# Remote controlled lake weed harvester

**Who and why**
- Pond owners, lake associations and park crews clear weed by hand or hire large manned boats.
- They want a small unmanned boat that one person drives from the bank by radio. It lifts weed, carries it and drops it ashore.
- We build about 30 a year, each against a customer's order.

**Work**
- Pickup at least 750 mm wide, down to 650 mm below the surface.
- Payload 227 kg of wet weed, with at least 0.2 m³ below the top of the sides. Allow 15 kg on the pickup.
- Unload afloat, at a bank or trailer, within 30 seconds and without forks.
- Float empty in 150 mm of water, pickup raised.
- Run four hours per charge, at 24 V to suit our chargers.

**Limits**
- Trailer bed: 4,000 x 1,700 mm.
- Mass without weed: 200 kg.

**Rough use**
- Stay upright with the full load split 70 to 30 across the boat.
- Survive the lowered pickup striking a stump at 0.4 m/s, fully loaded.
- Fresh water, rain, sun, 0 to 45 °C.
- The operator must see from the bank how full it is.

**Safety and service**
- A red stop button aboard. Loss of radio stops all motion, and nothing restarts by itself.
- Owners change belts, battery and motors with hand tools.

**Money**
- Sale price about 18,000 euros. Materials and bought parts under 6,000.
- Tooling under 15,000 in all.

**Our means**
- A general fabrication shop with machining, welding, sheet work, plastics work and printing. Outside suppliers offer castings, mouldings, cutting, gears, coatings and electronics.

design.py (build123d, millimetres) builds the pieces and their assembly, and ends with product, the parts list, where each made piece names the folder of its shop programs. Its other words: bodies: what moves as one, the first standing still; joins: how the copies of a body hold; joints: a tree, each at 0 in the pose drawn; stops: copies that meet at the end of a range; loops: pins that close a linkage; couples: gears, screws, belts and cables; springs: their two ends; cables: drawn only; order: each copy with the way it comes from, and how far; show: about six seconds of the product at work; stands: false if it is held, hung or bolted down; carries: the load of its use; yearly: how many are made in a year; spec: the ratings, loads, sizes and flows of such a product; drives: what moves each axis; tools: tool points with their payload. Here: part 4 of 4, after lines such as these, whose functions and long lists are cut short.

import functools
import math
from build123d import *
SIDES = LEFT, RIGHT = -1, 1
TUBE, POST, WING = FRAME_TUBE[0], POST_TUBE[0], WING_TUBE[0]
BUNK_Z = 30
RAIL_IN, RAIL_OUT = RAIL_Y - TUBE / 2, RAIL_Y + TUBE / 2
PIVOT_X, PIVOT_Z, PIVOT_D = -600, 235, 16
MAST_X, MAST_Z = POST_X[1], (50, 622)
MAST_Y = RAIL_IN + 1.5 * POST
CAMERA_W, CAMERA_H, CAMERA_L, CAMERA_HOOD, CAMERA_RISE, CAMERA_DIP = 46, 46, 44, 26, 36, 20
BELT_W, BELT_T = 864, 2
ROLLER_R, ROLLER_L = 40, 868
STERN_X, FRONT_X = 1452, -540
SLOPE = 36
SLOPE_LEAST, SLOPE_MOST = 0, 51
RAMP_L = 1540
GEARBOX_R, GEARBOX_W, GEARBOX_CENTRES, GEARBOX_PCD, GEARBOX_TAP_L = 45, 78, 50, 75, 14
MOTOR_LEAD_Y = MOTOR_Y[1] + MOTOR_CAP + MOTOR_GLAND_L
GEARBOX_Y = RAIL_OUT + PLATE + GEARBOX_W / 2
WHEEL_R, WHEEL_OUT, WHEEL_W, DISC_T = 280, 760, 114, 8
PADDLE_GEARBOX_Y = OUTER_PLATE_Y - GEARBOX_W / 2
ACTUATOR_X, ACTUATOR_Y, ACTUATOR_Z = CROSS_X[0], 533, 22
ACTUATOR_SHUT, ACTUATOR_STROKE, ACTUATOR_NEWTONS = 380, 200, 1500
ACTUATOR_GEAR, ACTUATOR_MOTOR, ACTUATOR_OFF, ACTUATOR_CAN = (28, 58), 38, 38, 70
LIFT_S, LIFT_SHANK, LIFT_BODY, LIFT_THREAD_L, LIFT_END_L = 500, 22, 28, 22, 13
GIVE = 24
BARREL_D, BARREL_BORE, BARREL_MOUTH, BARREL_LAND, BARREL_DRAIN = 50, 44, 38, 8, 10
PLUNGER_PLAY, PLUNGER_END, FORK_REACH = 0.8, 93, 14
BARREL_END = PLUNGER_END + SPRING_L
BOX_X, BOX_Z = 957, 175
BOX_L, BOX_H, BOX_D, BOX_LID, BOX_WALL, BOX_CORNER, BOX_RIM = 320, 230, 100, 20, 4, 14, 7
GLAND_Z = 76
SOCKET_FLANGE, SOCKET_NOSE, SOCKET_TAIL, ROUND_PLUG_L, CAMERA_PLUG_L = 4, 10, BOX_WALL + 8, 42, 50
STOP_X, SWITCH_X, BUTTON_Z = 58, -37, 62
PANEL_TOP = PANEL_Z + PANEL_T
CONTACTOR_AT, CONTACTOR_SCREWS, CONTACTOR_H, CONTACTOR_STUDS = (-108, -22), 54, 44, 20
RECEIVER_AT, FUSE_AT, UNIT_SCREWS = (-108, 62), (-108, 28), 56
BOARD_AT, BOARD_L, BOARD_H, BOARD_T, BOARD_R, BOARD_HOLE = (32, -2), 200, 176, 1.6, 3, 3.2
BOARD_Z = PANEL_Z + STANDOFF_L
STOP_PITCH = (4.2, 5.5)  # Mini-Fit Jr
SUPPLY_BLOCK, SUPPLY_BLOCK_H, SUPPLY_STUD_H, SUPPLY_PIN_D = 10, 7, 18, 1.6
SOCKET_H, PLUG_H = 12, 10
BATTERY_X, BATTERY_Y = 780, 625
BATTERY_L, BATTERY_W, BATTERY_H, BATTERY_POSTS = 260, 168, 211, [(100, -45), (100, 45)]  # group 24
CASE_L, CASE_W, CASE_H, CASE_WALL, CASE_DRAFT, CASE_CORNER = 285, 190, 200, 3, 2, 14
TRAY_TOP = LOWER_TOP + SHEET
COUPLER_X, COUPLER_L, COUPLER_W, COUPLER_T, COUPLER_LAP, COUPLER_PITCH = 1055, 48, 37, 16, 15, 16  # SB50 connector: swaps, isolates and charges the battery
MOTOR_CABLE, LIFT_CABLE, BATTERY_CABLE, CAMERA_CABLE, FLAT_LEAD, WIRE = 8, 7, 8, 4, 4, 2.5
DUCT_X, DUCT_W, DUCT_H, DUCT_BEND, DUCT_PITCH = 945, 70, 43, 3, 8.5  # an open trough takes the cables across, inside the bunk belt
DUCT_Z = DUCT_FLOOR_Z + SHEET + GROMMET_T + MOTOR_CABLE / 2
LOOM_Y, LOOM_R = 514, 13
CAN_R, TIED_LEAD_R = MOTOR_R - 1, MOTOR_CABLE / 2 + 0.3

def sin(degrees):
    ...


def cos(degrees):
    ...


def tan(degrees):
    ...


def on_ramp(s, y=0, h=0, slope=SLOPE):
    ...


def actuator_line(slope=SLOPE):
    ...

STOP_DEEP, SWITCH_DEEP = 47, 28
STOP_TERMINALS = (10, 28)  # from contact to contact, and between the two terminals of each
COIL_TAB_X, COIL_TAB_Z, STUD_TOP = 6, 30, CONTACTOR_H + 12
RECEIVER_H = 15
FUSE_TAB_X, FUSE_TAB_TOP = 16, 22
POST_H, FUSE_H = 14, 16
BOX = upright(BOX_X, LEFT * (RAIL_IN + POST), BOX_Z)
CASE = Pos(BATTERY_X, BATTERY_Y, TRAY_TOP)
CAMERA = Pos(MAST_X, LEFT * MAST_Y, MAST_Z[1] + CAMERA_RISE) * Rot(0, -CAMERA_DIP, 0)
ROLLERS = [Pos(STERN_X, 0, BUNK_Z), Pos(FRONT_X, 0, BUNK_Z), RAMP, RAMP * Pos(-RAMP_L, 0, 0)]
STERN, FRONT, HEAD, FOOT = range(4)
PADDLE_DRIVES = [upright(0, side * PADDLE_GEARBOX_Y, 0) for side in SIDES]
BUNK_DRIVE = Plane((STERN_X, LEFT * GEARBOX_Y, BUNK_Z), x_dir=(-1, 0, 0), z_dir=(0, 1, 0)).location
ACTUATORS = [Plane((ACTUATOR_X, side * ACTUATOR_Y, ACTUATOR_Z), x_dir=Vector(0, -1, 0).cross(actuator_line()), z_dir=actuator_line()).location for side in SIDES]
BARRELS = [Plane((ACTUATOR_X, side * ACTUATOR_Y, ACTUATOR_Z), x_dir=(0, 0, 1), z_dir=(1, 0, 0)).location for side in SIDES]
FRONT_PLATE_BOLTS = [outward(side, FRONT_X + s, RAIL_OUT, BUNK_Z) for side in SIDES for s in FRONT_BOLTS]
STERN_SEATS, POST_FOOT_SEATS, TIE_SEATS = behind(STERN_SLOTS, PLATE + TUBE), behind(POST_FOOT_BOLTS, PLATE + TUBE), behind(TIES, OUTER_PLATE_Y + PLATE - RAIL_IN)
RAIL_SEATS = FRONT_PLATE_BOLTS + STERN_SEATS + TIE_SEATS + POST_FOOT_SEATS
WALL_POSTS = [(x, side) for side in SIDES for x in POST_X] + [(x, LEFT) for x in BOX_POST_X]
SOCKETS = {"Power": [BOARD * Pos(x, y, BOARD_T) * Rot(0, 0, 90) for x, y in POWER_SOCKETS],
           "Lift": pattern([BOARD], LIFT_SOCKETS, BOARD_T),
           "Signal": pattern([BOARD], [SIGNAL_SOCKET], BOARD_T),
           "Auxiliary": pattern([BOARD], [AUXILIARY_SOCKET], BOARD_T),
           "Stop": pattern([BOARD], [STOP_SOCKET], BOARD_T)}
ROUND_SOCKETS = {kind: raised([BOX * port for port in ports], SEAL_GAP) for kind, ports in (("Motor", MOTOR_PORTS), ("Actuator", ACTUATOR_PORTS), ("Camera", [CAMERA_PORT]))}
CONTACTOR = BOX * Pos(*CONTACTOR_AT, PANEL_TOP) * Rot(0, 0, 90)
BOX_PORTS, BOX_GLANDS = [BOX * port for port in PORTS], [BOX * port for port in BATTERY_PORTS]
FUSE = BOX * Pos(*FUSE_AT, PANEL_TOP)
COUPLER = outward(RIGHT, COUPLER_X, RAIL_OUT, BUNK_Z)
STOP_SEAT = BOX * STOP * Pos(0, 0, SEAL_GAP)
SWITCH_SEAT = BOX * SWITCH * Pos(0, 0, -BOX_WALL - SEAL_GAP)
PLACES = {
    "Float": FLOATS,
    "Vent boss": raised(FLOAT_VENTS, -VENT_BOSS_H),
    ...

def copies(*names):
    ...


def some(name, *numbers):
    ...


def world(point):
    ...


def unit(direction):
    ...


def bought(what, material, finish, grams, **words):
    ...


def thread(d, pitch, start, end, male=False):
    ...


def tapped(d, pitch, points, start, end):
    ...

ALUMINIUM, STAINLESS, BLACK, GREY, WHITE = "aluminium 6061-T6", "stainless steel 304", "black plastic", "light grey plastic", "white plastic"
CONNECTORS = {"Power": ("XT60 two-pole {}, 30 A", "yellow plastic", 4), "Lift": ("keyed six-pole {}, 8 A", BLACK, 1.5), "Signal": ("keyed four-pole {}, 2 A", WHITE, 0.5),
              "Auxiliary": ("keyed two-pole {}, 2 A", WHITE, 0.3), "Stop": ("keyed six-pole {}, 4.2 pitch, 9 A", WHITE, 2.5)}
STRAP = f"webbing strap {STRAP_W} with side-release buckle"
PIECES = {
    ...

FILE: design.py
    "Receiver": bought("radio receiver 2.4 GHz, 8 channels, serial output, 5 V 0.3 W", "ABS", BLACK, 18),
    **{f"{kind} {half}": bought(what.format(half), "PA6", finish, grams) for kind, (what, finish, grams) in CONNECTORS.items() for half in ("socket", "plug")},
    "Supply stud": bought("solder-in stud terminal M5 with its nut, 16 pins, 130 A", "brass C360", "tin", 9),
    "Battery": bought("LiFePO4 battery 24 V 50 Ah, group 24, with 100 A protection board and thermistor", "ABS", BLACK, 10500,
                      threads=[thread(8, 1.25, (x, y, BATTERY_H + 5), (x, y, BATTERY_H + 5 + POST_H), male=True) for x, y in BATTERY_POSTS]),
    "Terminal fuse": bought("terminal fuse 100 A 58 V with its M8 nut", "PA6-GF30", "red plastic", 35, threads=tapped(8, 1.25, [(0, 0)], 0, FUSE_H)),
    **{f"Battery {half}": bought(f"two-pole battery connector SB50, 120 A, {use} half", "PC", "red plastic", 45) for half, use in (("socket", "fixed"), ("plug", "free"))},
    "Battery case": bought("marine battery box, group 24", "PP", BLACK, 670),
    "Battery pad": bought("closed-cell foam pad", "foam", "black rubber", 45),
    "Case lid": bought("lid of the marine battery box, group 24", "PP", BLACK, 480),
    "Battery strap": bought(STRAP, "fabric", "#e8cf1c plastic", 50),
    "Strap buckle": bought(STRAP, "acetal (POM)", BLACK, 20),
}


# ---------------------------------------------------------------- what moves as one, and what joins it

def grubs(*bearings):
    return some("Bearing ring", *bearings) + some("Grub screw", *[2 * n - k for n in bearings for k in (1, 0)])


def share(name, part, parts=2):
    """The copies of a piece that belong to one of several equal sub-assemblies."""
    every = copies(name)
    return every[part * len(every) // parts:(part + 1) * len(every) // parts]


def shares(part, *names):
    return [copy for name in names for copy in share(name, part)]


def roller(k):
    return [copy for name in ("Roller tube", "Lagging", "Roller plug", "Spring pin") for copy in share(name, k, len(ROLLERS))]


def wheel(k):
    return (shares(k, "Paddle shaft", "Hub", "Paddle disc", "Vane", "Hub washer", "Hub screw, thread lock", "Paddle gearbox output") + grubs(k + 1, k + 3) + some("Shaft sleeve", k + 1)
            + some("Key", 2 * k + 1, 2 * k + 2) + some("End washer", k + 1) + some("End screw, thread lock", k + 1))


def driven_roller(k, name):
    return shares(k, "Drive stub", "Plain stub") + grubs(2 * k + 5, 2 * k + 6) + some("Key", k + 5) + some("Shaft sleeve", k + 3) + some("End washer", k + 3) + some("End screw, thread lock", k + 3) + copies(f"{name} gearbox output")


SIDE_NAMES = ("left", "right")
BODIES = {
    "frame": copies("Lower rail"),
    "left wheel": wheel(0),
    "right wheel": wheel(1),
    "stern roller": roller(STERN) + driven_roller(0, "Bunk"),
    "front roller": roller(FRONT) + share("Idler stub", 0),
    "intake": (copies("Intake rail", "Rung", "Pivot lug", "Pivot bush", "Intake strip", "Belt guide", "Intake strip screw", "Intake belt", "Head block", "Head motor plate", "Head plate",
                      "Head bolt", "Head nut", "Crush sleeve", "Rail washer", "Foot plate", "Foot washer", "Foot bolt", "Foot nut", "Wing post", "Wing rail", "Wing stay", "Cross bar", "Bar plug", "Net", "Net screw", "Lift boss", "Lift pin",
                      "Lift pin washer", "Lift pin nut", "Rod washer", "Rod nut", "Intake gearbox", "Intake motor", "Intake motor cap", "Intake motor tie")
               + shares(1, "Jack lug", "Jack pad", "Jack screw", "Jack nut", "Roller bush") + share("Bearing housing", 3, 4) + share("Bearing screw, thread lock", 3, 4) + share("Gearbox screw, thread lock", 3, 4)),
    "head roller": roller(HEAD) + driven_roller(1, "Intake"),
    "foot roller": roller(FOOT) + share("Idler stub", 1),
    **{f"{side} plunger": shares(k, "Plunger", "Plunger pin", "Actuator pin", "E-clip") for k, side in enumerate(SIDE_NAMES)},
    **{f"{side} actuator": share("Actuator housing", k) for k, side in enumerate(SIDE_NAMES)},
    **{f"{side} rod": share("Actuator rod", k) for k, side in enumerate(SIDE_NAMES)},
}


def joined(how, many, *others):
    return [[copy, other, how] for copy in many for other in others]


def paired(how, first, second):
    return [[a, b, how] for a, b in zip(first, second, strict=True)]


def side_joins(k):
    lower, bunk, ramp_rail, gallows, wing_post = (f"{name}-{k + 1}" for name in ("Lower rail", "Bunk rail", "Intake rail", "Gallows post", "Wing post"))
    posts = [f"Wall post-{n + 1}" for n, (x, side) in enumerate(WALL_POSTS) if side == SIDES[k]]
    return (joined("weld", copies("Cross member") + shares(k, "Outrigger", "Riser", "Gallows post", "Gusset"), lower)
            + joined("weld", copies("Bearer", "Cable duct") + shares(k, "Riser", "Gusset", "Tall post") + posts + some("Jack lug", k + 1), bunk)
            + joined("weld", shares(k, "Gallows arm", "Gusset"), gallows)
            + joined("weld", shares(k, "Actuator lug", "Barrel cap"), lower, bunk, *share("Spring barrel", k))
            + joined("weld", copies("Rung") + shares(k, "Pivot lug", "Lift boss", "Wing post", "Wing rail", "Wing stay") + some("Jack lug", k + 3), ramp_rail)
            + joined("weld", copies("Cross bar") + shares(k, "Wing rail", "Wing stay"), wing_post)
            + joined("weld", share("Vane", k), *share("Paddle disc", k))  # hot-gas welds; all welds of aluminium are TIG
            + joined("weld", share("Vent boss", k), *share("Float", k))  # spin weld
            + joined("press", share("Rail plug", k), lower) + joined("press", share("Gallows plug", k), gallows)
            + joined("tie", share("Loom tie", k), bunk))


BOARD_SOCKETS, BOARD_PLUGS = [copies(*[f"{kind} {half}" for kind in SOCKETS]) for half in ("socket", "plug")]
JOINS = (side_joins(0) + side_joins(1)
         + joined("weld", copies("Battery arm"), "Lower rail-2", "Battery tray-1")
         + paired("weld", copies("Leaning post", "Camera yoke", "Jack pad"), copies("Post foot", "Mast", "Stern plate", "Foot plate"))
         + paired("weld", copies("Roller plug"), [tube for tube in copies("Roller tube") for side in SIDES])
         + paired("glue", copies("Lagging"), copies("Roller tube"))
         + paired("press", copies("Spring pin", "Plunger pin"), copies("Roller plug", "Plunger"))
         + paired("press", copies("Roller bush", "Pivot bush", "Tube plug"), copies("Front plate", "Foot plate", "Pivot lug", "Wall post", "Tall post", "Leaning post"))
         + joined("press", copies("Bar plug"), "Cross bar-1")
         + joined("glue", copies("Duct grommet"), "Cable duct-1")
         + joined("press", copies("Standoff"), "Panel-1")
         + joined("solder", BOARD_SOCKETS + copies("Supply stud"), "Controller board-1")
         # Plugs hold by their sprung contacts and come out by hand
         + paired("press", BOARD_PLUGS + copies("Battery plug"), BOARD_SOCKETS + copies("Battery socket"))
         + joined("glue", copies("Stop legend"), "Control box-1")
         + joined("rests", copies("Battery pad"), "Battery-1")  # the lid squeezes it there
         + joined("tie", copies("Mast tie"), "Mast-1")
         + paired("tie", copies("Barrel tie", "Paddle motor tie", "Intake motor tie"), ["Spring barrel-1"] + copies("Paddle motor", "Intake motor"))
         + joined("tie", copies("Battery strap"), "Case lid-1", "Battery tray-1"))  # it is buckled


def hinge(name, on, moves, at, **words):
    return {"name": name, "type": "hinge", "on": on, "moves": moves, "at": world(at), "axis": [0, 1, 0], **words}


def actuator_swing(slope):
    line, rest = actuator_line(slope), actuator_line()
    return round(math.degrees(math.atan(rest.Z / rest.X) - math.atan(line.Z / line.X)), 1)


ACTUATOR_PAIRS = [shares(k, "Actuator housing", "Actuator rod") for k in (0, 1)]
SEATED = {f"{name} relief": 0 for name in SIDE_NAMES}  # the springs hold the plungers on their stops while the actuators work
JOINTS = [
    *[hinge(f"{name} paddle", "frame", f"{name} wheel", (0, side * PADDLE_GEARBOX_Y, 0)) for name, side in zip(SIDE_NAMES, SIDES)],
    hinge("bunk belt", "frame", "stern roller", ROLLERS[STERN].position),
    hinge("front roller", "frame", "front roller", ROLLERS[FRONT].position),
    hinge("intake lift", "frame", "intake", (PIVOT_X, 0, PIVOT_Z), range=[SLOPE - SLOPE_MOST, SLOPE - SLOPE_LEAST], after=SEATED),
    hinge("intake belt", "intake", "head roller", ROLLERS[HEAD].position),
    hinge("foot roller", "intake", "foot roller", ROLLERS[FOOT].position),
    *[{"name": f"{name} relief", "type": "slide", "on": "frame", "moves": f"{name} plunger", "at": world(place.position), "axis": [1, 0, 0], "range": [0, GIVE]} for name, place in zip(SIDE_NAMES, BARRELS)],
    *[hinge(f"{name} actuator swing", f"{name} plunger", f"{name} actuator", place.position, range=[actuator_swing(SLOPE_MOST), actuator_swing(SLOPE_LEAST)], after=SEATED)
      for name, place in zip(SIDE_NAMES, ACTUATORS)],
    *[{"name": f"{name} actuator stroke", "type": "slide", "on": f"{name} actuator", "moves": f"{name} rod", "at": world(place.position), "axis": unit(actuator_line()),
       "range": [round(actuator_line(slope).length - actuator_line().length, 1) for slope in (SLOPE_MOST, SLOPE_LEAST)], "after": SEATED, "holds_by": pair}
      for name, place, pair in zip(SIDE_NAMES, ACTUATORS, ACTUATOR_PAIRS)],
]
LIFT_ARM = (actuator_line(SLOPE_LEAST).length - actuator_line(SLOPE_LEAST + 1).length) / math.radians(1)
LIFT_TORQUE = round(2 * ACTUATOR_NEWTONS * LIFT_ARM / 1000)


# ---------------------------------------------------------------- order of assembly

UP, DOWN, AFT, FORE = (0, 0, 1), (0, 0, -1), (1, 0, 0), (-1, 0, 0)
OUTBOARD = [(0, side, 0) for side in SIDES]
RAMP_UP, RAMP_DOWN, UP_SLOPE = (-sin(SLOPE), 0, cos(SLOPE)), (sin(SLOPE), 0, -cos(SLOPE)), (cos(SLOPE), 0, sin(SLOPE))


def put(what, way=UP, travel=60):
    return [{"put": what, "from": unit(way), "travel": travel}]


def fit(what, travel=60, way=UP):
    """Each copy comes in along an axis of its own, z unless another is named; those that come the same way share a step."""
    steps = {}
    for copy in what:
        name, number = copy.rsplit("-", 1)
        place = PLACES[name][int(number) - 1]
        steps.setdefault((name, *unit((place * Pos(*way)).position - place.position)), []).append(copy)
    return [{"put": alike, "from": list(key[1:]), "travel": travel} for key, alike in steps.items()]


def group(name, steps, way=UP, travel=60):
    return [{"group": name, "steps": steps}, *put(["@" + name], way, travel)]


def in_place(what, how):
    return [{"put": [copy], "in_place": how} for copy in what]


def frame_washers(seats):
    return some("Frame washer", *[RAIL_SEATS.index(seat) + 1 for seat in seats])


def jack_steps(k):
    """The lock nut is held against the lug while its screw goes in."""
    return fit(share("Jack nut", k), 20) + fit(share("Jack screw", k), 55)


def plate_steps(plate):
    """A plate; that of a take-up has its pad welded on first."""
    pads = dict(zip(copies("Stern plate", "Foot plate"), copies("Jack pad")))
    return [{"put": [plate]}, *fit([pads[plate]] if plate in pads else [], 20)]


def barrel_steps(k):
    return group(f"spring barrel {k + 1}", [{"put": share("Spring barrel", k)}, *put(share("Actuator lug", k), FORE, 30), *put(share("Barrel cap", k), AFT, 20)], OUTBOARD[k])


def bearing_steps(n, travel=60):
    """A bearing unit, screwed to its plate, and its grub screws."""
    return [{**fit(some("Bearing housing", n), travel)[0], "put": some("Bearing housing", n) + some("Bearing ring", n)}, *fit(some("Bearing screw, thread lock", 2 * n - 1, 2 * n)), *fit(grubs(n)[1:], 20)]


def drive_steps(name, n, way, drive, shaft_steps, bearing):
    """The plate centres the gearbox, the gearbox its shaft, and the shaft the bearing, whose screws go in last."""
    parts = [f"{name} {part}-{n}" for part in ("gearbox", "gearbox output", "motor", "motor cap")]
    return put(parts, way) + fit(share("Gearbox screw, thread lock", drive, 4)) + shaft_steps + fit(share("Shaft sleeve", drive, 4), 110) + bearing_steps(bearing, 100)


def roller_steps(k, stubs):
    """A roller with the stubs that are named, the right one last."""
    tube, lagging, *ends = roller(k)
    return [{"put": [tube]}, *fit(ends[:2], 40), *put([lagging], OUTBOARD[1], ROLLER_L + 80), *fit(stubs, 60), *fit(ends[-len(stubs):], 45)]


def idler_steps(k, n, name):
    """The roller with a bushed plate on each stub."""
    steps = roller_steps(k, share("Idler stub", n))
    for end in (0, 1):
        steps += group(f"{name} {end + 1}", [*plate_steps(copies(name)[end]), *fit(some("Roller bush", 2 * n + end + 1), 20, DOWN)], OUTBOARD[end], 30)
    return steps


def spacer_steps(k):
    """The tie bolts go in from inboard, before the floats are in their way."""
    return (group(f"inner plate {k + 1}", [{"put": share("Inner paddle plate", k)}, *bearing_steps(k + 1)], OUTBOARD[k])
            + fit(share("Spacer", k), 30) + fit(frame_washers(TIE_SEATS[4 * k:4 * k + 4]) + share("Tie bolt, thread lock", k), 70))


def paddle_steps(k):
    """The spacers are fixed first; the drive follows its shaft into the inner bearing, and is then screwed to them."""
    out, inboard = OUTBOARD[k], OUTBOARD[1 - k]
    inner, outer = share("Paddle disc", k)
    keyed_shaft = group(f"paddle shaft {k + 1}", [{"put": share("Paddle shaft", k)}, *fit(some("Key", 2 * k + 1), 10)], inboard, 220)
    drive = [{"put": share("Outer paddle plate", k)}, *drive_steps("Paddle", k + 1, inboard, k, keyed_shaft, k + 3), *fit(some("Key", 2 * k + 2), 10)]
    rotor = [{"put": share("Hub", k)}, *put([inner], inboard), *put([outer], out), *fit(shares(k, "Hub washer", "Hub screw, thread lock"), 30), *fit(share("Vane", k), 150, AFT)]
    return (group(f"paddle drive {k + 1}", drive, out, 130) + fit(shares(k, "Plate washer", "Plate screw, thread lock"), 40)
            + group(f"paddle wheel {k + 1}", rotor, out, 80) + fit(some("End washer", k + 1) + some("End screw, thread lock", k + 1), 70))


def drive_roller_steps(k, name, left_plate, right_plate):
    """The drive is built up round its stub, which is then pinned into the roller; the other bearing slides on from the right."""
    keyed_stub = put(share("Drive stub", k), OUTBOARD[1], 110) + put(some("Key", k + 5), OUTBOARD[0], 40) + fit(some("End washer", k + 3) + some("End screw, thread lock", k + 3), 30)
    left = [*plate_steps(left_plate), *drive_steps(name, 1, OUTBOARD[0], k + 2, keyed_stub, 2 * k + 5)]
    right = [*plate_steps(right_plate), *bearing_steps(2 * k + 6)]
    which = (STERN, HEAD)[k]
    return (roller_steps(which, share("Plain stub", k)) + group(f"{name} drive", left, OUTBOARD[0], 60) + fit(some("Spring pin", 2 * which + 1), 45)
            + group(f"{name} bearing", right, OUTBOARD[1], 40))


FRAME_STEPS = (
    [{"put": ["Lower rail-1"]}] + put(copies("Cross member")) + put(["Lower rail-2"]) + put(copies("Outrigger", "Battery arm", "Riser", "Gallows post"))
    + put(copies("Gusset")) + put(copies("Bunk rail", "Battery tray", "Gallows arm")) + put(copies("Bearer")) + put(copies("Wall post", "Tall post"))
    + put(copies("Cable duct")) + fit(share("Jack lug", 0), 30, AFT) + barrel_steps(0) + barrel_steps(1)
    + fit(copies("Rail plug", "Gallows plug"), 20) + fit(copies("Rail sleeve"), 32) + fit(copies("Duct grommet"), 12, AFT) + fit(copies("Battery socket", "Battery socket screw"), 30) + spacer_steps(0) + spacer_steps(1))
FLOAT_STEPS = (
    [step for k in (0, 1) for step in group(f"float {k + 1}", [{"put": share("Float", k)}, *fit(share("Vent boss", k), 30)], DOWN)]
    + fit(some("Small seal", 3, 4) + some("Breather", 2, 3), 30)
    + fit(copies("Float bolt washer", "Float bolt"), 95) + fit(copies("Float sleeve"), 60) + fit(copies("Float washer", "Float nut"), 25))
BUNK_STEPS = (
    put(some("Return shoe", 1, 2, 4, 5), (-0.25, 0, 1), 100) + put(some("Return shoe", 3, 6), (1, 0, 1), 120) + fit(copies("Shoe screw"), 90) + paddle_steps(0) + paddle_steps(1)
    + put(copies("Bunk strip")) + put(copies("Edge strip")) + fit(copies("Bunk strip screw"))
    + group("front roller", idler_steps(FRONT, 0, "Front plate"), UP, 120) + put(frame_washers(FRONT_PLATE_BOLTS), UP, 40) + fit(copies("Front bolt", "Front nut"))
    + group("stern roller", drive_roller_steps(0, "Bunk", "Stern plate-1", "Stern plate-2"), AFT, 200) + fit(copies("Stern washer", "Stern bolt")) + fit(frame_washers(STERN_SEATS) + copies("Stern nut"))
    + in_place(copies("Bunk belt"), "threaded") + jack_steps(0))  # a belt is drawn round its rollers, then laced
INTAKE_STEPS = (
    [{"put": ["Intake rail-1"]}] + put(copies("Rung"), RAMP_UP) + put(["Intake rail-2"], RAMP_UP) + put(copies("Pivot lug"), RAMP_UP) + fit(copies("Lift boss"), 40, DOWN) + fit(share("Jack lug", 1), 30, AFT)
    + put(copies("Wing post")) + fit(share("Wing rail", 0) + share("Wing stay", 0), 40) + fit(share("Wing rail", 1) + share("Wing stay", 1), 40, DOWN) + put(copies("Cross bar"))
    + fit(copies("Bar plug"), 20) + fit(copies("Crush sleeve")) + fit(copies("Pivot bush"), 20, DOWN) + fit(copies("Lift pin"), 60, DOWN) + fit(copies("Lift pin washer", "Lift pin nut"), 25)
    + put(copies("Intake strip"), UP_SLOPE, RAMP_L) + fit(copies("Belt guide"), 45) + [step for screw in copies("Intake strip screw") for step in fit([screw])]
    + put(["Net-1"], OUTBOARD[0], 20) + put(["Net-2"], OUTBOARD[1], 20) + fit(copies("Net screw"), 16)
    + group("foot roller", idler_steps(FOOT, 1, "Foot plate"), RAMP_DOWN, 120) + fit(copies("Foot washer", "Foot bolt")) + fit(share("Rail washer", 1) + copies("Foot nut")) + jack_steps(1))
LIFT_STEPS = (
    fit(copies("Pivot pin"), 75, DOWN) + fit(copies("Pivot washer", "Pivot nut"), 25)
    + [{**put(pair, out)[0], "turn": {"at": world(on_ramp(LIFT_S)), "axis": [0, 1, 0], "angle": -10}} for pair, out in zip(ACTUATOR_PAIRS, OUTBOARD)]
    + fit(copies("Actuator pin"), 60, DOWN) + fit(copies("E-clip"), 20, FORE) + fit(copies("Rod washer", "Rod nut"), 25)
    + put(["Head block-1"], OUTBOARD[0]) + put(["Head block-2"], OUTBOARD[1]) + group("head roller", drive_roller_steps(1, "Intake", "Head motor plate-1", "Head plate-1"), UP_SLOPE, 300)
    + fit(copies("Head bolt"), 100) + fit(share("Rail washer", 0) + copies("Head nut")) + in_place(copies("Intake belt"), "threaded"))
PANEL_STEPS = (
    [{"put": copies("Panel")}] + fit(copies("Standoff"), 20, DOWN)
    + group("board", [{"put": copies("Controller board")}, *fit(BOARD_SOCKETS + copies("Supply stud"))], OUTBOARD[0])
    + fit(copies("Board screw", "Contactor", "Receiver", "Control fuse", "Unit screw")))
BOX_STEPS = (
    [{"put": copies("Control box")}] + group("panel", PANEL_STEPS, OUTBOARD[0], 110) + fit(copies("Panel screw"), 100)
    + fit(copies("Gland seal", "Stop seal", "Stop legend") + some("Small seal", 1, 2) + copies("Cable gland", "Motor socket", "Actuator socket", "Camera socket") + some("Breather", 1), 20) + fit(copies("Gland nut", "Small gland nut"), 12)
    + put(copies("Emergency stop button body", "Emergency stop button head"), UP, 20) + fit(copies("Emergency stop button nut"), 12) + put(copies("Emergency stop button contacts"), DOWN, 10)
    + fit(some("Small seal", 5), 12) + fit(copies("Main switch"), 32, DOWN) + fit(copies("Switch boot"), 30) + fit(BOARD_PLUGS, 15))
# On the boat the battery's leads go in through their glands and on to their studs; then the box is shut, and the other leads are plugged in from outside
WIRING_STEPS = fit(copies("Lid gasket", "Box lid", "Lid screw"), 40) + fit(copies("Motor plug", "Actuator plug", "Camera plug"), 15)
WALL_STEPS = (
    [step for k in (0, 1) for step in group(f"leaning post {k + 1}", [{"put": share("Post foot", k)}, *put(share("Leaning post", k))])]
    + put(frame_washers(POST_FOOT_SEATS[:2]), OUTBOARD[0], 40) + put(frame_washers(POST_FOOT_SEATS[2:]), OUTBOARD[1], 40)
    + fit(copies("Post foot washer", "Post foot bolt")) + fit(copies("Post foot nut"), 16) + fit(copies("Tube plug"), 20)
    + put(["Left wall-1"], UP, 200) + put(["Right wall-1"], UP, 200) + fit(copies("Post sleeve", "Mast sleeve", "Wall washer", "Wall screw"))
    + group("mast", [{"put": copies("Mast")}, *put(copies("Camera yoke")), *put(copies("Camera")), *fit(copies("Camera screw, thread lock"))], OUTBOARD[0], 40)
    + fit(copies("Mast screw"), 70) + fit(copies("Post washer", "Wall nut"), 20))
BATTERY_STEPS = (put(copies("Battery case"), UP, 220) + put(copies("Battery"), UP, 220) + put(copies("Terminal fuse", "Terminal nut", "Battery pad")) + put(copies("Case lid"), UP, 110)
                 + put(copies("Battery plug"), AFT, 20) + in_place(copies("Battery strap", "Loom tie", "Mast tie", "Barrel tie", "Paddle motor tie", "Intake motor tie"), "tied") + put(copies("Strap buckle"), UP, 20))
# A sash clamp presses each plunger home against its spring while the pin is driven in
RELIEF_STEPS = fit(copies("Relief spring", "Plunger"), BARREL_END, DOWN) + fit(copies("Plunger pin"))
ORDER = (FRAME_STEPS + FLOAT_STEPS + BUNK_STEPS + RELIEF_STEPS + group("intake", INTAKE_STEPS, UP, 400) + LIFT_STEPS
         + WALL_STEPS + group("control box", BOX_STEPS, OUTBOARD[0], 40) + fit(copies("Box screw"), 50) + WIRING_STEPS + BATTERY_STEPS)


# ---------------------------------------------------------------- harness

def cable(d, corners, finish="black rubber", radius=None):
    """A cable through corners, rounded to a little over three diameters. A corner on a moving body is (body, point); all others lie on the frame."""
    corners = [corner if isinstance(corner, tuple) and isinstance(corner[0], str) else ("frame", corner) for corner in corners]
    points = [Vector(point) for body, point in corners]
    legs = [(b - a).normalized() for a, b in zip(points, points[1:])]
    through = [[corners[0][0], world(points[0]), unit(legs[0])]]
    for k in range(1, len(legs)):
        back = (radius or 3 * d + 0.3) * tan(legs[k - 1].get_angle(legs[k]) / 2)
        through += [[corners[k][0], world(points[k] - legs[k - 1] * back), unit(legs[k - 1])], [corners[k][0], world(points[k] + legs[k] * back), unit(legs[k])]]
    return {"d": d, "finish": finish, "through": through + [[corners[-1][0], world(points[-1]), unit(legs[-1])]]}


def at(place, x=0, y=0, z=0):
    return (place * Pos(x, y, z)).position


def to_plug(kind, n, x=0, y=0, rise=GLAND_Z):
    """From above the board down into a plug."""
    place = SOCKETS[kind][n]
    return [at(place, x, y, rise - BOARD_Z - BOARD_T), at(place, x, y, SOCKET_H + PLUG_H)]


def to_stop_plug(column, row, rise):
    return to_plug("Stop", 0, column * STOP_PITCH[0], row * STOP_PITCH[1] / 2, rise)


def to_stud(k, rise=GLAND_Z):
    """From above the board down to a supply stud, where an angled ring lug ends the lead."""
    place = PLACES["Supply stud"][k]
    return [at(place, z=rise - BOARD_Z - BOARD_T), at(place, z=SUPPLY_STUD_H)]


def inner_lead(kind, n, outlet):
    """From a plug on the board to the back of its socket in the box's wall."""
    place = ROUND_SOCKETS[outlet][n]
    return cable(FLAT_LEAD, to_plug(kind, n)[::-1] + [at(place, z=-SOCKET_TAIL - 12), at(place, z=-SOCKET_TAIL)])


def from_box(outlet, n, out, length=ROUND_PLUG_L):
    """From the back of a round plug, and so far straight on."""
    place = PLACES[f"{outlet} plug"][n]
    return [at(place, z=length), at(place, z=length + out)]


def to_motor(drive, x, rise=60):
    """Up beside a standing motor and down into its gland."""
    return [at(drive, GEARBOX_CENTRES + x, MOTOR_LEAD_Y + rise), at(drive, GEARBOX_CENTRES, MOTOR_LEAD_Y + rise), at(drive, GEARBOX_CENTRES, MOTOR_LEAD_Y)]


def under_tie(name, n=0, radius=CAN_R):
    """A short straight on a motor or a barrel."""
    return [at(PLACES[name][n], radius + TIED_LEAD_R, 0, z) for z in (-15, 15)]


def over_paddle_plate(y, z):
    """Up over the paddle's plate, and on forward over the spring barrel."""
    return [(230, y, z), (130, y, LOOM_RISE), (-250, y, LOOM_RISE)]


def to_actuator(k):
    """A bow of slack lets the actuator swing and give way."""
    bow = [(f"{SIDE_NAMES[k]} actuator", at(ACTUATORS[k], -ACTUATOR_OFF - off, 0, z)) for off, z in ((45, -45), (0, 0), (0, ACTUATOR_GEAR[0] - 12))]
    return [(-335, SIDES[k] * ACTUATOR_Y, 110), *bow]


def across(lane, start=-535):
    return [(DUCT_X + lane * DUCT_PITCH, start, DUCT_Z)]


def right_loom(lane, z):
    """Out of the duct, over the battery leads, and forward between the rail and the battery."""
    x, y = DUCT_X + lane * DUCT_PITCH, RAIL_OUT + 8
    return [(x, y + 18, DUCT_Z), (x, y + 18, z + 41 + 5 * (lane - 0.5)), (880, y, z), (620, y, z)]


def to_coupler(k):
    """Out of the duct, round the other cables, and into a pole of the battery socket."""
    x, y, pole = DUCT_X + (k - 1.5) * DUCT_PITCH, 557 - 13 * k, (k - 0.5) * COUPLER_PITCH
    return [(x, y, DUCT_Z), (990, y, DUCT_Z), at(COUPLER, -25, pole, COUPLER_T / 2), at(COUPLER, 0, pole, COUPLER_T / 2)]


def pigtail(k, reach):
    """From a pole of the battery plug round to the case, and up under its lid to a post."""
    (x, y), pole, turn = BATTERY_POSTS[k], (k - 0.5) * COUPLER_PITCH, COUPLER_END + 26 + 12 * k
    return [at(COUPLER, COUPLER_END, pole, COUPLER_T / 2), at(COUPLER, turn, pole, COUPLER_T / 2), (COUPLER_X + turn, BATTERY_Y + y, DUCT_Z),
            at(CASE, 162, y, DUCT_Z - TRAY_TOP), at(CASE, 162, y, BATTERY_TOP), at(CASE, x + reach, y, BATTERY_TOP)]


def from_stop(contact, terminal, y):
    """From a terminal of one of the stop button's two contacts, straight down the box to y."""
    x, off = STOP_TERMINALS[0] * (0.5 - contact), STOP_TERMINALS[1] * (terminal - 0.5)
    return [at(STOP_SEAT, x, off, 1 - STOP_DEEP), at(BOX, STOP_X + x, y, BUTTON_Z - off)]


def wire(colour, *corners):
    return cable(WIRE, corners, colour + " plastic")


STUDS = [at(CONTACTOR, 0, side * CONTACTOR_STUDS / 2, STUD_TOP - 3) for side in (1, -1)]
INNER_LANE, OUTER_LANE, LOOM_Z = LOOM_Y - 4.5, LOOM_Y + 4.5, -5.5
LOOM_RISE = ACTUATOR_Z + BARREL_D / 2 + BARREL_LAND + MOTOR_CABLE / 2 + 2
BATTERY_TOP = CASE_WALL + BATTERY_H + 12
COUPLER_END = 2 * COUPLER_L - COUPLER_LAP
GLAND_DROP = BOX_Z - BOX_H / 2 - DUCT_Z
INTAKE_LANE = GEARBOX_Y + 64
INTAKE_LEAD = ([("intake", point) for point in under_tie("Intake motor tie")]
               + [("intake", on_ramp(s, LEFT * y, GEARBOX_CENTRES)) for s, y in ((MOTOR_LEAD_Y + 30, INTAKE_LANE), (MOTOR_LEAD_Y + 30, GEARBOX_Y), (MOTOR_LEAD_Y, GEARBOX_Y))])

# Rails
#   24 V drives: battery, 50 Ah, 100 A -> 100 A terminal fuse -> 120 A battery plug -> 16 mm2 leads through the duct -> 100 A contactor -> 130 A supply studs -> a fuse at each of six bridges.
#   The drives take 57 A at their ratings, and 70 A with both paddles and the intake at their peaks. The microcontroller adds up the bridges' currents and cuts all back at 80 A,
#   so that the battery's protection stays shut and the radio alive. The charger takes the battery plug.
#   24 V control: live stud of the contactor -> 5 A fuse -> main switch -> stop plug, 9 A -> 3 A fuse on the board; it feeds both converters and the stop circuit.
#   5 V, 0.5 A: converter on the board, for the microcontroller, the receiver, the trim and heel sensors and the actuators' potentiometers. 12 V, 0.5 A: converter, for the camera.
# Loads: the microcontroller cuts each back at its peak, and a blade fuse guards its plugs and cable. No drive has a brake to feed
#   Right and left paddle motor, 13 A, 25 A peak: bridges 1 and 2, 25 A fuses, power plugs and motor plugs 1 and 2, 2 x 2.5 mm2; the right one through the duct.
#   Intake motor, 10 A, 20 A peak: bridge 3, 20 A fuse, plugs 3, 2 x 2.5 mm2, with a loop at the pivot. Bunk motor, 13 A, 25 A peak: bridge 4, 25 A fuse, plugs 4.
#   Right and left actuator, 4 A each: bridges 5 and 6, 5 A fuses, lift plugs and actuator plugs 1 and 2, five cores with the potentiometer's.
#   The one that leads is slowed; at 3 mm of skew, or 4 A in either, both stop.
#   Receiver: signal plug. Camera: auxiliary plug and camera plug, up the mast.
# Stop circuit
#   First contact of the button: stop plug -> contact -> contactor coil -> stop plug -> two transistors in series, the microcontroller's and a latch's.
#   Second contact: clears that latch, and tells the microcontroller, which turns all bridges off. Twisting the button free starts nothing.
#   After a stop, loss of the radio or switching on, the latch is set only by the handset's arming switch, with the sticks centred,
#   and once 470 ohms from the control rail have filled the bridges' capacitors, whose voltage the microcontroller reads.
# Trim and heel sensors, on the board; both read the deck's slope, and the handset shows them
#   Empty, the boat lies 2.5 degrees by the bow. With 227 kg spread evenly between the bunk's rollers it lies 4.1 degrees by the stern, with the stern deck 10 dry (2.4 and 34 with the intake raised).
#   Weight: each time the bunk belt inches aft, the change of trim weighs the load: a degree takes 61 mm of belt at 150 kg, and 38 at 227. At 227 kg the intake belt stops.
#   Heel: the intake belt stops at 4 degrees, which takes 10 of the full boat's 21 kg m of greatest righting moment.
#   By the bow: filling the bunk from the front, with 15 kg on the intake, trims the boat 7.5 degrees at most; the sloping foredecks are then awash, and the main deck 32 dry.
#   Beyond 8 degrees the intake belt waits, and the bunk belt inches aft.
#   By the stern: with the intake raised a full bunk runs off within 7 degrees, even afloat; the stern deck is then some 8 under.
#   Beyond 8 degrees the bunk belt stops running aft; it can always run the load back toward the middle.
#   The receiver's channels: two paddles, two belts, lift and arming switch.
CABLES = [
    # Right paddle, left paddle, intake and bunk motor
    cable(MOTOR_CABLE, from_box("Motor", 0, 26) + [(1238, -562, 160), (1232, -545, 65), (1175, -530, DUCT_Z)] + across(1.5, -530) + right_loom(1.5, 32)
          + [(480, INNER_LANE, LOOM_Z), (320, INNER_LANE, LOOM_Z), (265, 545, LOOM_Z), (125, 560, 75)] + under_tie("Paddle motor tie", 1) + to_motor(PADDLE_DRIVES[1], 75)),
    cable(MOTOR_CABLE, from_box("Motor", 1, 22) + [(1218, -548, 125), (1180, -529, 55), (1155, -OUTER_LANE, LOOM_Z), (320, -OUTER_LANE, LOOM_Z), (265, -545, LOOM_Z), (125, -560, 75)]
          + under_tie("Paddle motor tie") + to_motor(PADDLE_DRIVES[0], 75)),
    cable(MOTOR_CABLE, from_box("Motor", 2, 24) + [(1192, -522, 90), (1140, -INNER_LANE, LOOM_Z)] + over_paddle_plate(-INNER_LANE, LOOM_Z)
          + under_tie("Barrel tie", radius=BARREL_D / 2)[::-1] + [(-420, -INTAKE_LANE, 130), (-500, -INTAKE_LANE, 285)] + INTAKE_LEAD),
    cable(MOTOR_CABLE, from_box("Motor", 3, 38) + [(1260, -565, 55), (1315, -535, 60), (1350, -492, 130), (1470, -492, 195)]
          + to_motor(BUNK_DRIVE, -68, 28)),
    # Right and left actuator
    cable(LIFT_CABLE, from_box("Actuator", 0, 28) + across(0.5, -571) + right_loom(0.5, 23) + [(550, OUTER_LANE, 2.5)] + over_paddle_plate(OUTER_LANE, 2.5) + to_actuator(1)),
    cable(LIFT_CABLE, from_box("Actuator", 1, 23) + [(1030, -528, -8), (880, -528, -8), (830, -528, 2.5), (760, -OUTER_LANE, 2.5)] + over_paddle_plate(-OUTER_LANE, 2.5) + to_actuator(0)),
    # Battery to its plug; socket to contactor, socket to board, contactor to board. The socket's contacts snap into it after the leads are through the duct
    cable(BATTERY_CABLE, pigtail(0, 11), "red rubber"),
    cable(BATTERY_CABLE, pigtail(1, 4)),
    cable(BATTERY_CABLE, [STUDS[0], at(BOX_GLANDS[0], z=-50), at(BOX_GLANDS[0], z=GLAND_DROP)] + across(-1.5, -532) + to_coupler(0), "red rubber"),
    cable(BATTERY_CABLE, to_stud(1)[::-1] + [at(BOX_GLANDS[1], z=-22), at(BOX_GLANDS[1], z=GLAND_DROP)] + across(-0.5, -560) + to_coupler(1)),
    cable(BATTERY_CABLE, [STUDS[1] + Vector(0, -1, 0)] + to_stud(0, 74), "red rubber"),
    # Camera
    cable(CAMERA_CABLE, from_box("Camera", 0, 20, CAMERA_PLUG_L) + [(700, -520, 55), (480, -512, 55)] + [(MAST_X + (POST + CAMERA_CABLE) / 2 + 0.3, -MAST_Y, z) for z in (260, 590)]
          + [(332, -MAST_Y, 615), at(CAMERA, 50), at(CAMERA, CAMERA_L / 2)], radius=15),
    # Inside the box: the board's plugs to the sockets in the walls
    *[inner_lead(kind, n, outlet) for kind, outlet in (("Power", "Motor"), ("Lift", "Actuator"), ("Auxiliary", "Camera")) for n in range(len(SOCKETS[kind]))],
    # Control fuse and main switch
    wire("red", STUDS[0], at(FUSE, -FUSE_TAB_X, 0, 42), at(FUSE, -FUSE_TAB_X, 0, FUSE_TAB_TOP)),
    wire("red", at(FUSE, FUSE_TAB_X, 0, FUSE_TAB_TOP), at(FUSE, FUSE_TAB_X, 0, 66), at(BOX, SWITCH_X - 8, 62, 86), at(BOX, SWITCH_X - 8, 62, BUTTON_Z), at(SWITCH_SEAT, -8, 0, -SWITCH_DEEP)),
    wire("red", at(SWITCH_SEAT, 8, 0, -SWITCH_DEEP), at(BOX, SWITCH_X + 8, 10, BUTTON_Z), *to_stop_plug(1, 1, BUTTON_Z)),
    # First contact of the stop button, in series with the contactor's coil
    wire("yellow", *from_stop(0, 0, 10), *to_stop_plug(0, -1, 84)),
    wire("yellow", *from_stop(0, 1, 56), at(BOX, STOP_X + 5, 46, 70), at(BOX, -114, 44, 66), at(CONTACTOR, 35, COIL_TAB_X, COIL_TAB_Z), at(CONTACTOR, 21, COIL_TAB_X, COIL_TAB_Z)),
    wire("blue", at(CONTACTOR, 21, -COIL_TAB_X, COIL_TAB_Z), at(CONTACTOR, 36, -COIL_TAB_X, COIL_TAB_Z), *to_stop_plug(-1, -1, 64)),
    # Second contact, to the latch
    wire("white", *from_stop(1, 0, 24), *to_stop_plug(0, 1, GLAND_Z)),
    wire("white", *from_stop(1, 1, 30), at(BOX, STOP_X - 10, 12, 68), *to_stop_plug(1, -1, 68)),
    # Receiver
    wire("black", at(BOX, RECEIVER_AT[0] + 16, RECEIVER_AT[1], PANEL_TOP + RECEIVER_H), at(BOX, RECEIVER_AT[0] + 16, RECEIVER_AT[1], 66), *to_plug("Signal", 0, rise=66)),
]

product = {
    "name": "Remote controlled lake weed harvester boat",
    "yearly": 30,
    "pieces": PIECES,
    "bodies": BODIES,
    "joins": JOINS,
    "joints": JOINTS,
    "loops": [{"between": [f"{name} rod", "intake"], "at": world(on_ramp(LIFT_S, side * ACTUATOR_Y)), "axis": [0, 1, 0]} for name, side in zip(SIDE_NAMES, SIDES)],
    "stops": [{"joint": f"{name} relief", "at": end, "between": shares(k, "Plunger pin", "Spring barrel")} for k, name in enumerate(SIDE_NAMES) for end in (0, GIVE)],
    "springs": [{"copy": spring, "from": ["frame", world(at(place, z=BARREL_END))], "to": [f"{name} plunger", world(at(place, z=PLUNGER_END))]}
                for name, spring, place in zip(SIDE_NAMES, copies("Relief spring"), BARRELS)],
    "couples": [{"follows": "front roller", "drive": "bunk belt", "between": some("Lagging", FRONT + 1, STERN + 1), "belt": "Bunk belt-1"},
                {"follows": "foot roller", "drive": "intake belt", "between": some("Lagging", FOOT + 1, HEAD + 1), "belt": "Intake belt-1"}],
    "drives": [*[{"joint": f"{name} paddle", "by": shares(k, "Paddle gearbox", "Paddle gearbox output"), "rated": 17, "peak": 32, "speed": 600} for k, name in enumerate(SIDE_NAMES)],
               # "brake": the bunk's worm and the actuators' screws lock themselves
               {"joint": "bunk belt", "by": copies("Bunk gearbox", "Bunk gearbox output"), "rated": 40, "peak": 75, "speed": 180, "brake": True},
               {"joint": "intake belt", "by": copies("Intake gearbox", "Intake gearbox output"), "rated": 12, "peak": 24, "speed": 600},
               {"joint": "intake lift", "by": ACTUATOR_PAIRS[0], "rated": LIFT_TORQUE, "peak": LIFT_TORQUE, "speed": 2, "brake": True}],
    # The rated load fills the bunk from end to end
    "tools": [{"on": "Bunk belt-1", "at": world(((FRONT_X + STERN_X) / 2, 0, BUNK_Z + ROLLER_R + BELT_T)), "payload_kg": 227},
              {"on": "Intake belt-1", "at": world(on_ramp(RAMP_L / 2, 0, ROLLER_R + BELT_T)), "payload_kg": 15}],
    "carries": [{"on": copies("Bunk strip"), "newtons": 2230}],
    "stands": False,
    "cables": CABLES,
    "order": ORDER,
    "show": [{"move": {"intake lift": 30, **SEATED, "left paddle": -240, "right paddle": -240}, "seconds": 1.5},
             {"move": {"intake lift": 0, **SEATED, "left paddle": -540, "right paddle": -540, "intake belt": 400}, "seconds": 1.5},
             {"move": {"left paddle": -1080, "right paddle": -1080, "intake belt": 1300, "bunk belt": 180}, "seconds": 1.5, "steady": True},
             {"move": {"left paddle": -720, "right paddle": -1440, "intake belt": 2160, "bunk belt": 360}, "seconds": 1.5, "steady": True}],
    # The mass is that of the drawn pieces; the foam in the floats adds 18 kg
    "spec": {"size": [None, 2 * WHEEL_OUT, None], "grams": 170000, "volts": 24, "watts": 300, "run_hours": 4, "use": "boat, outdoor, wet", "celsius": [0, 45]},
}
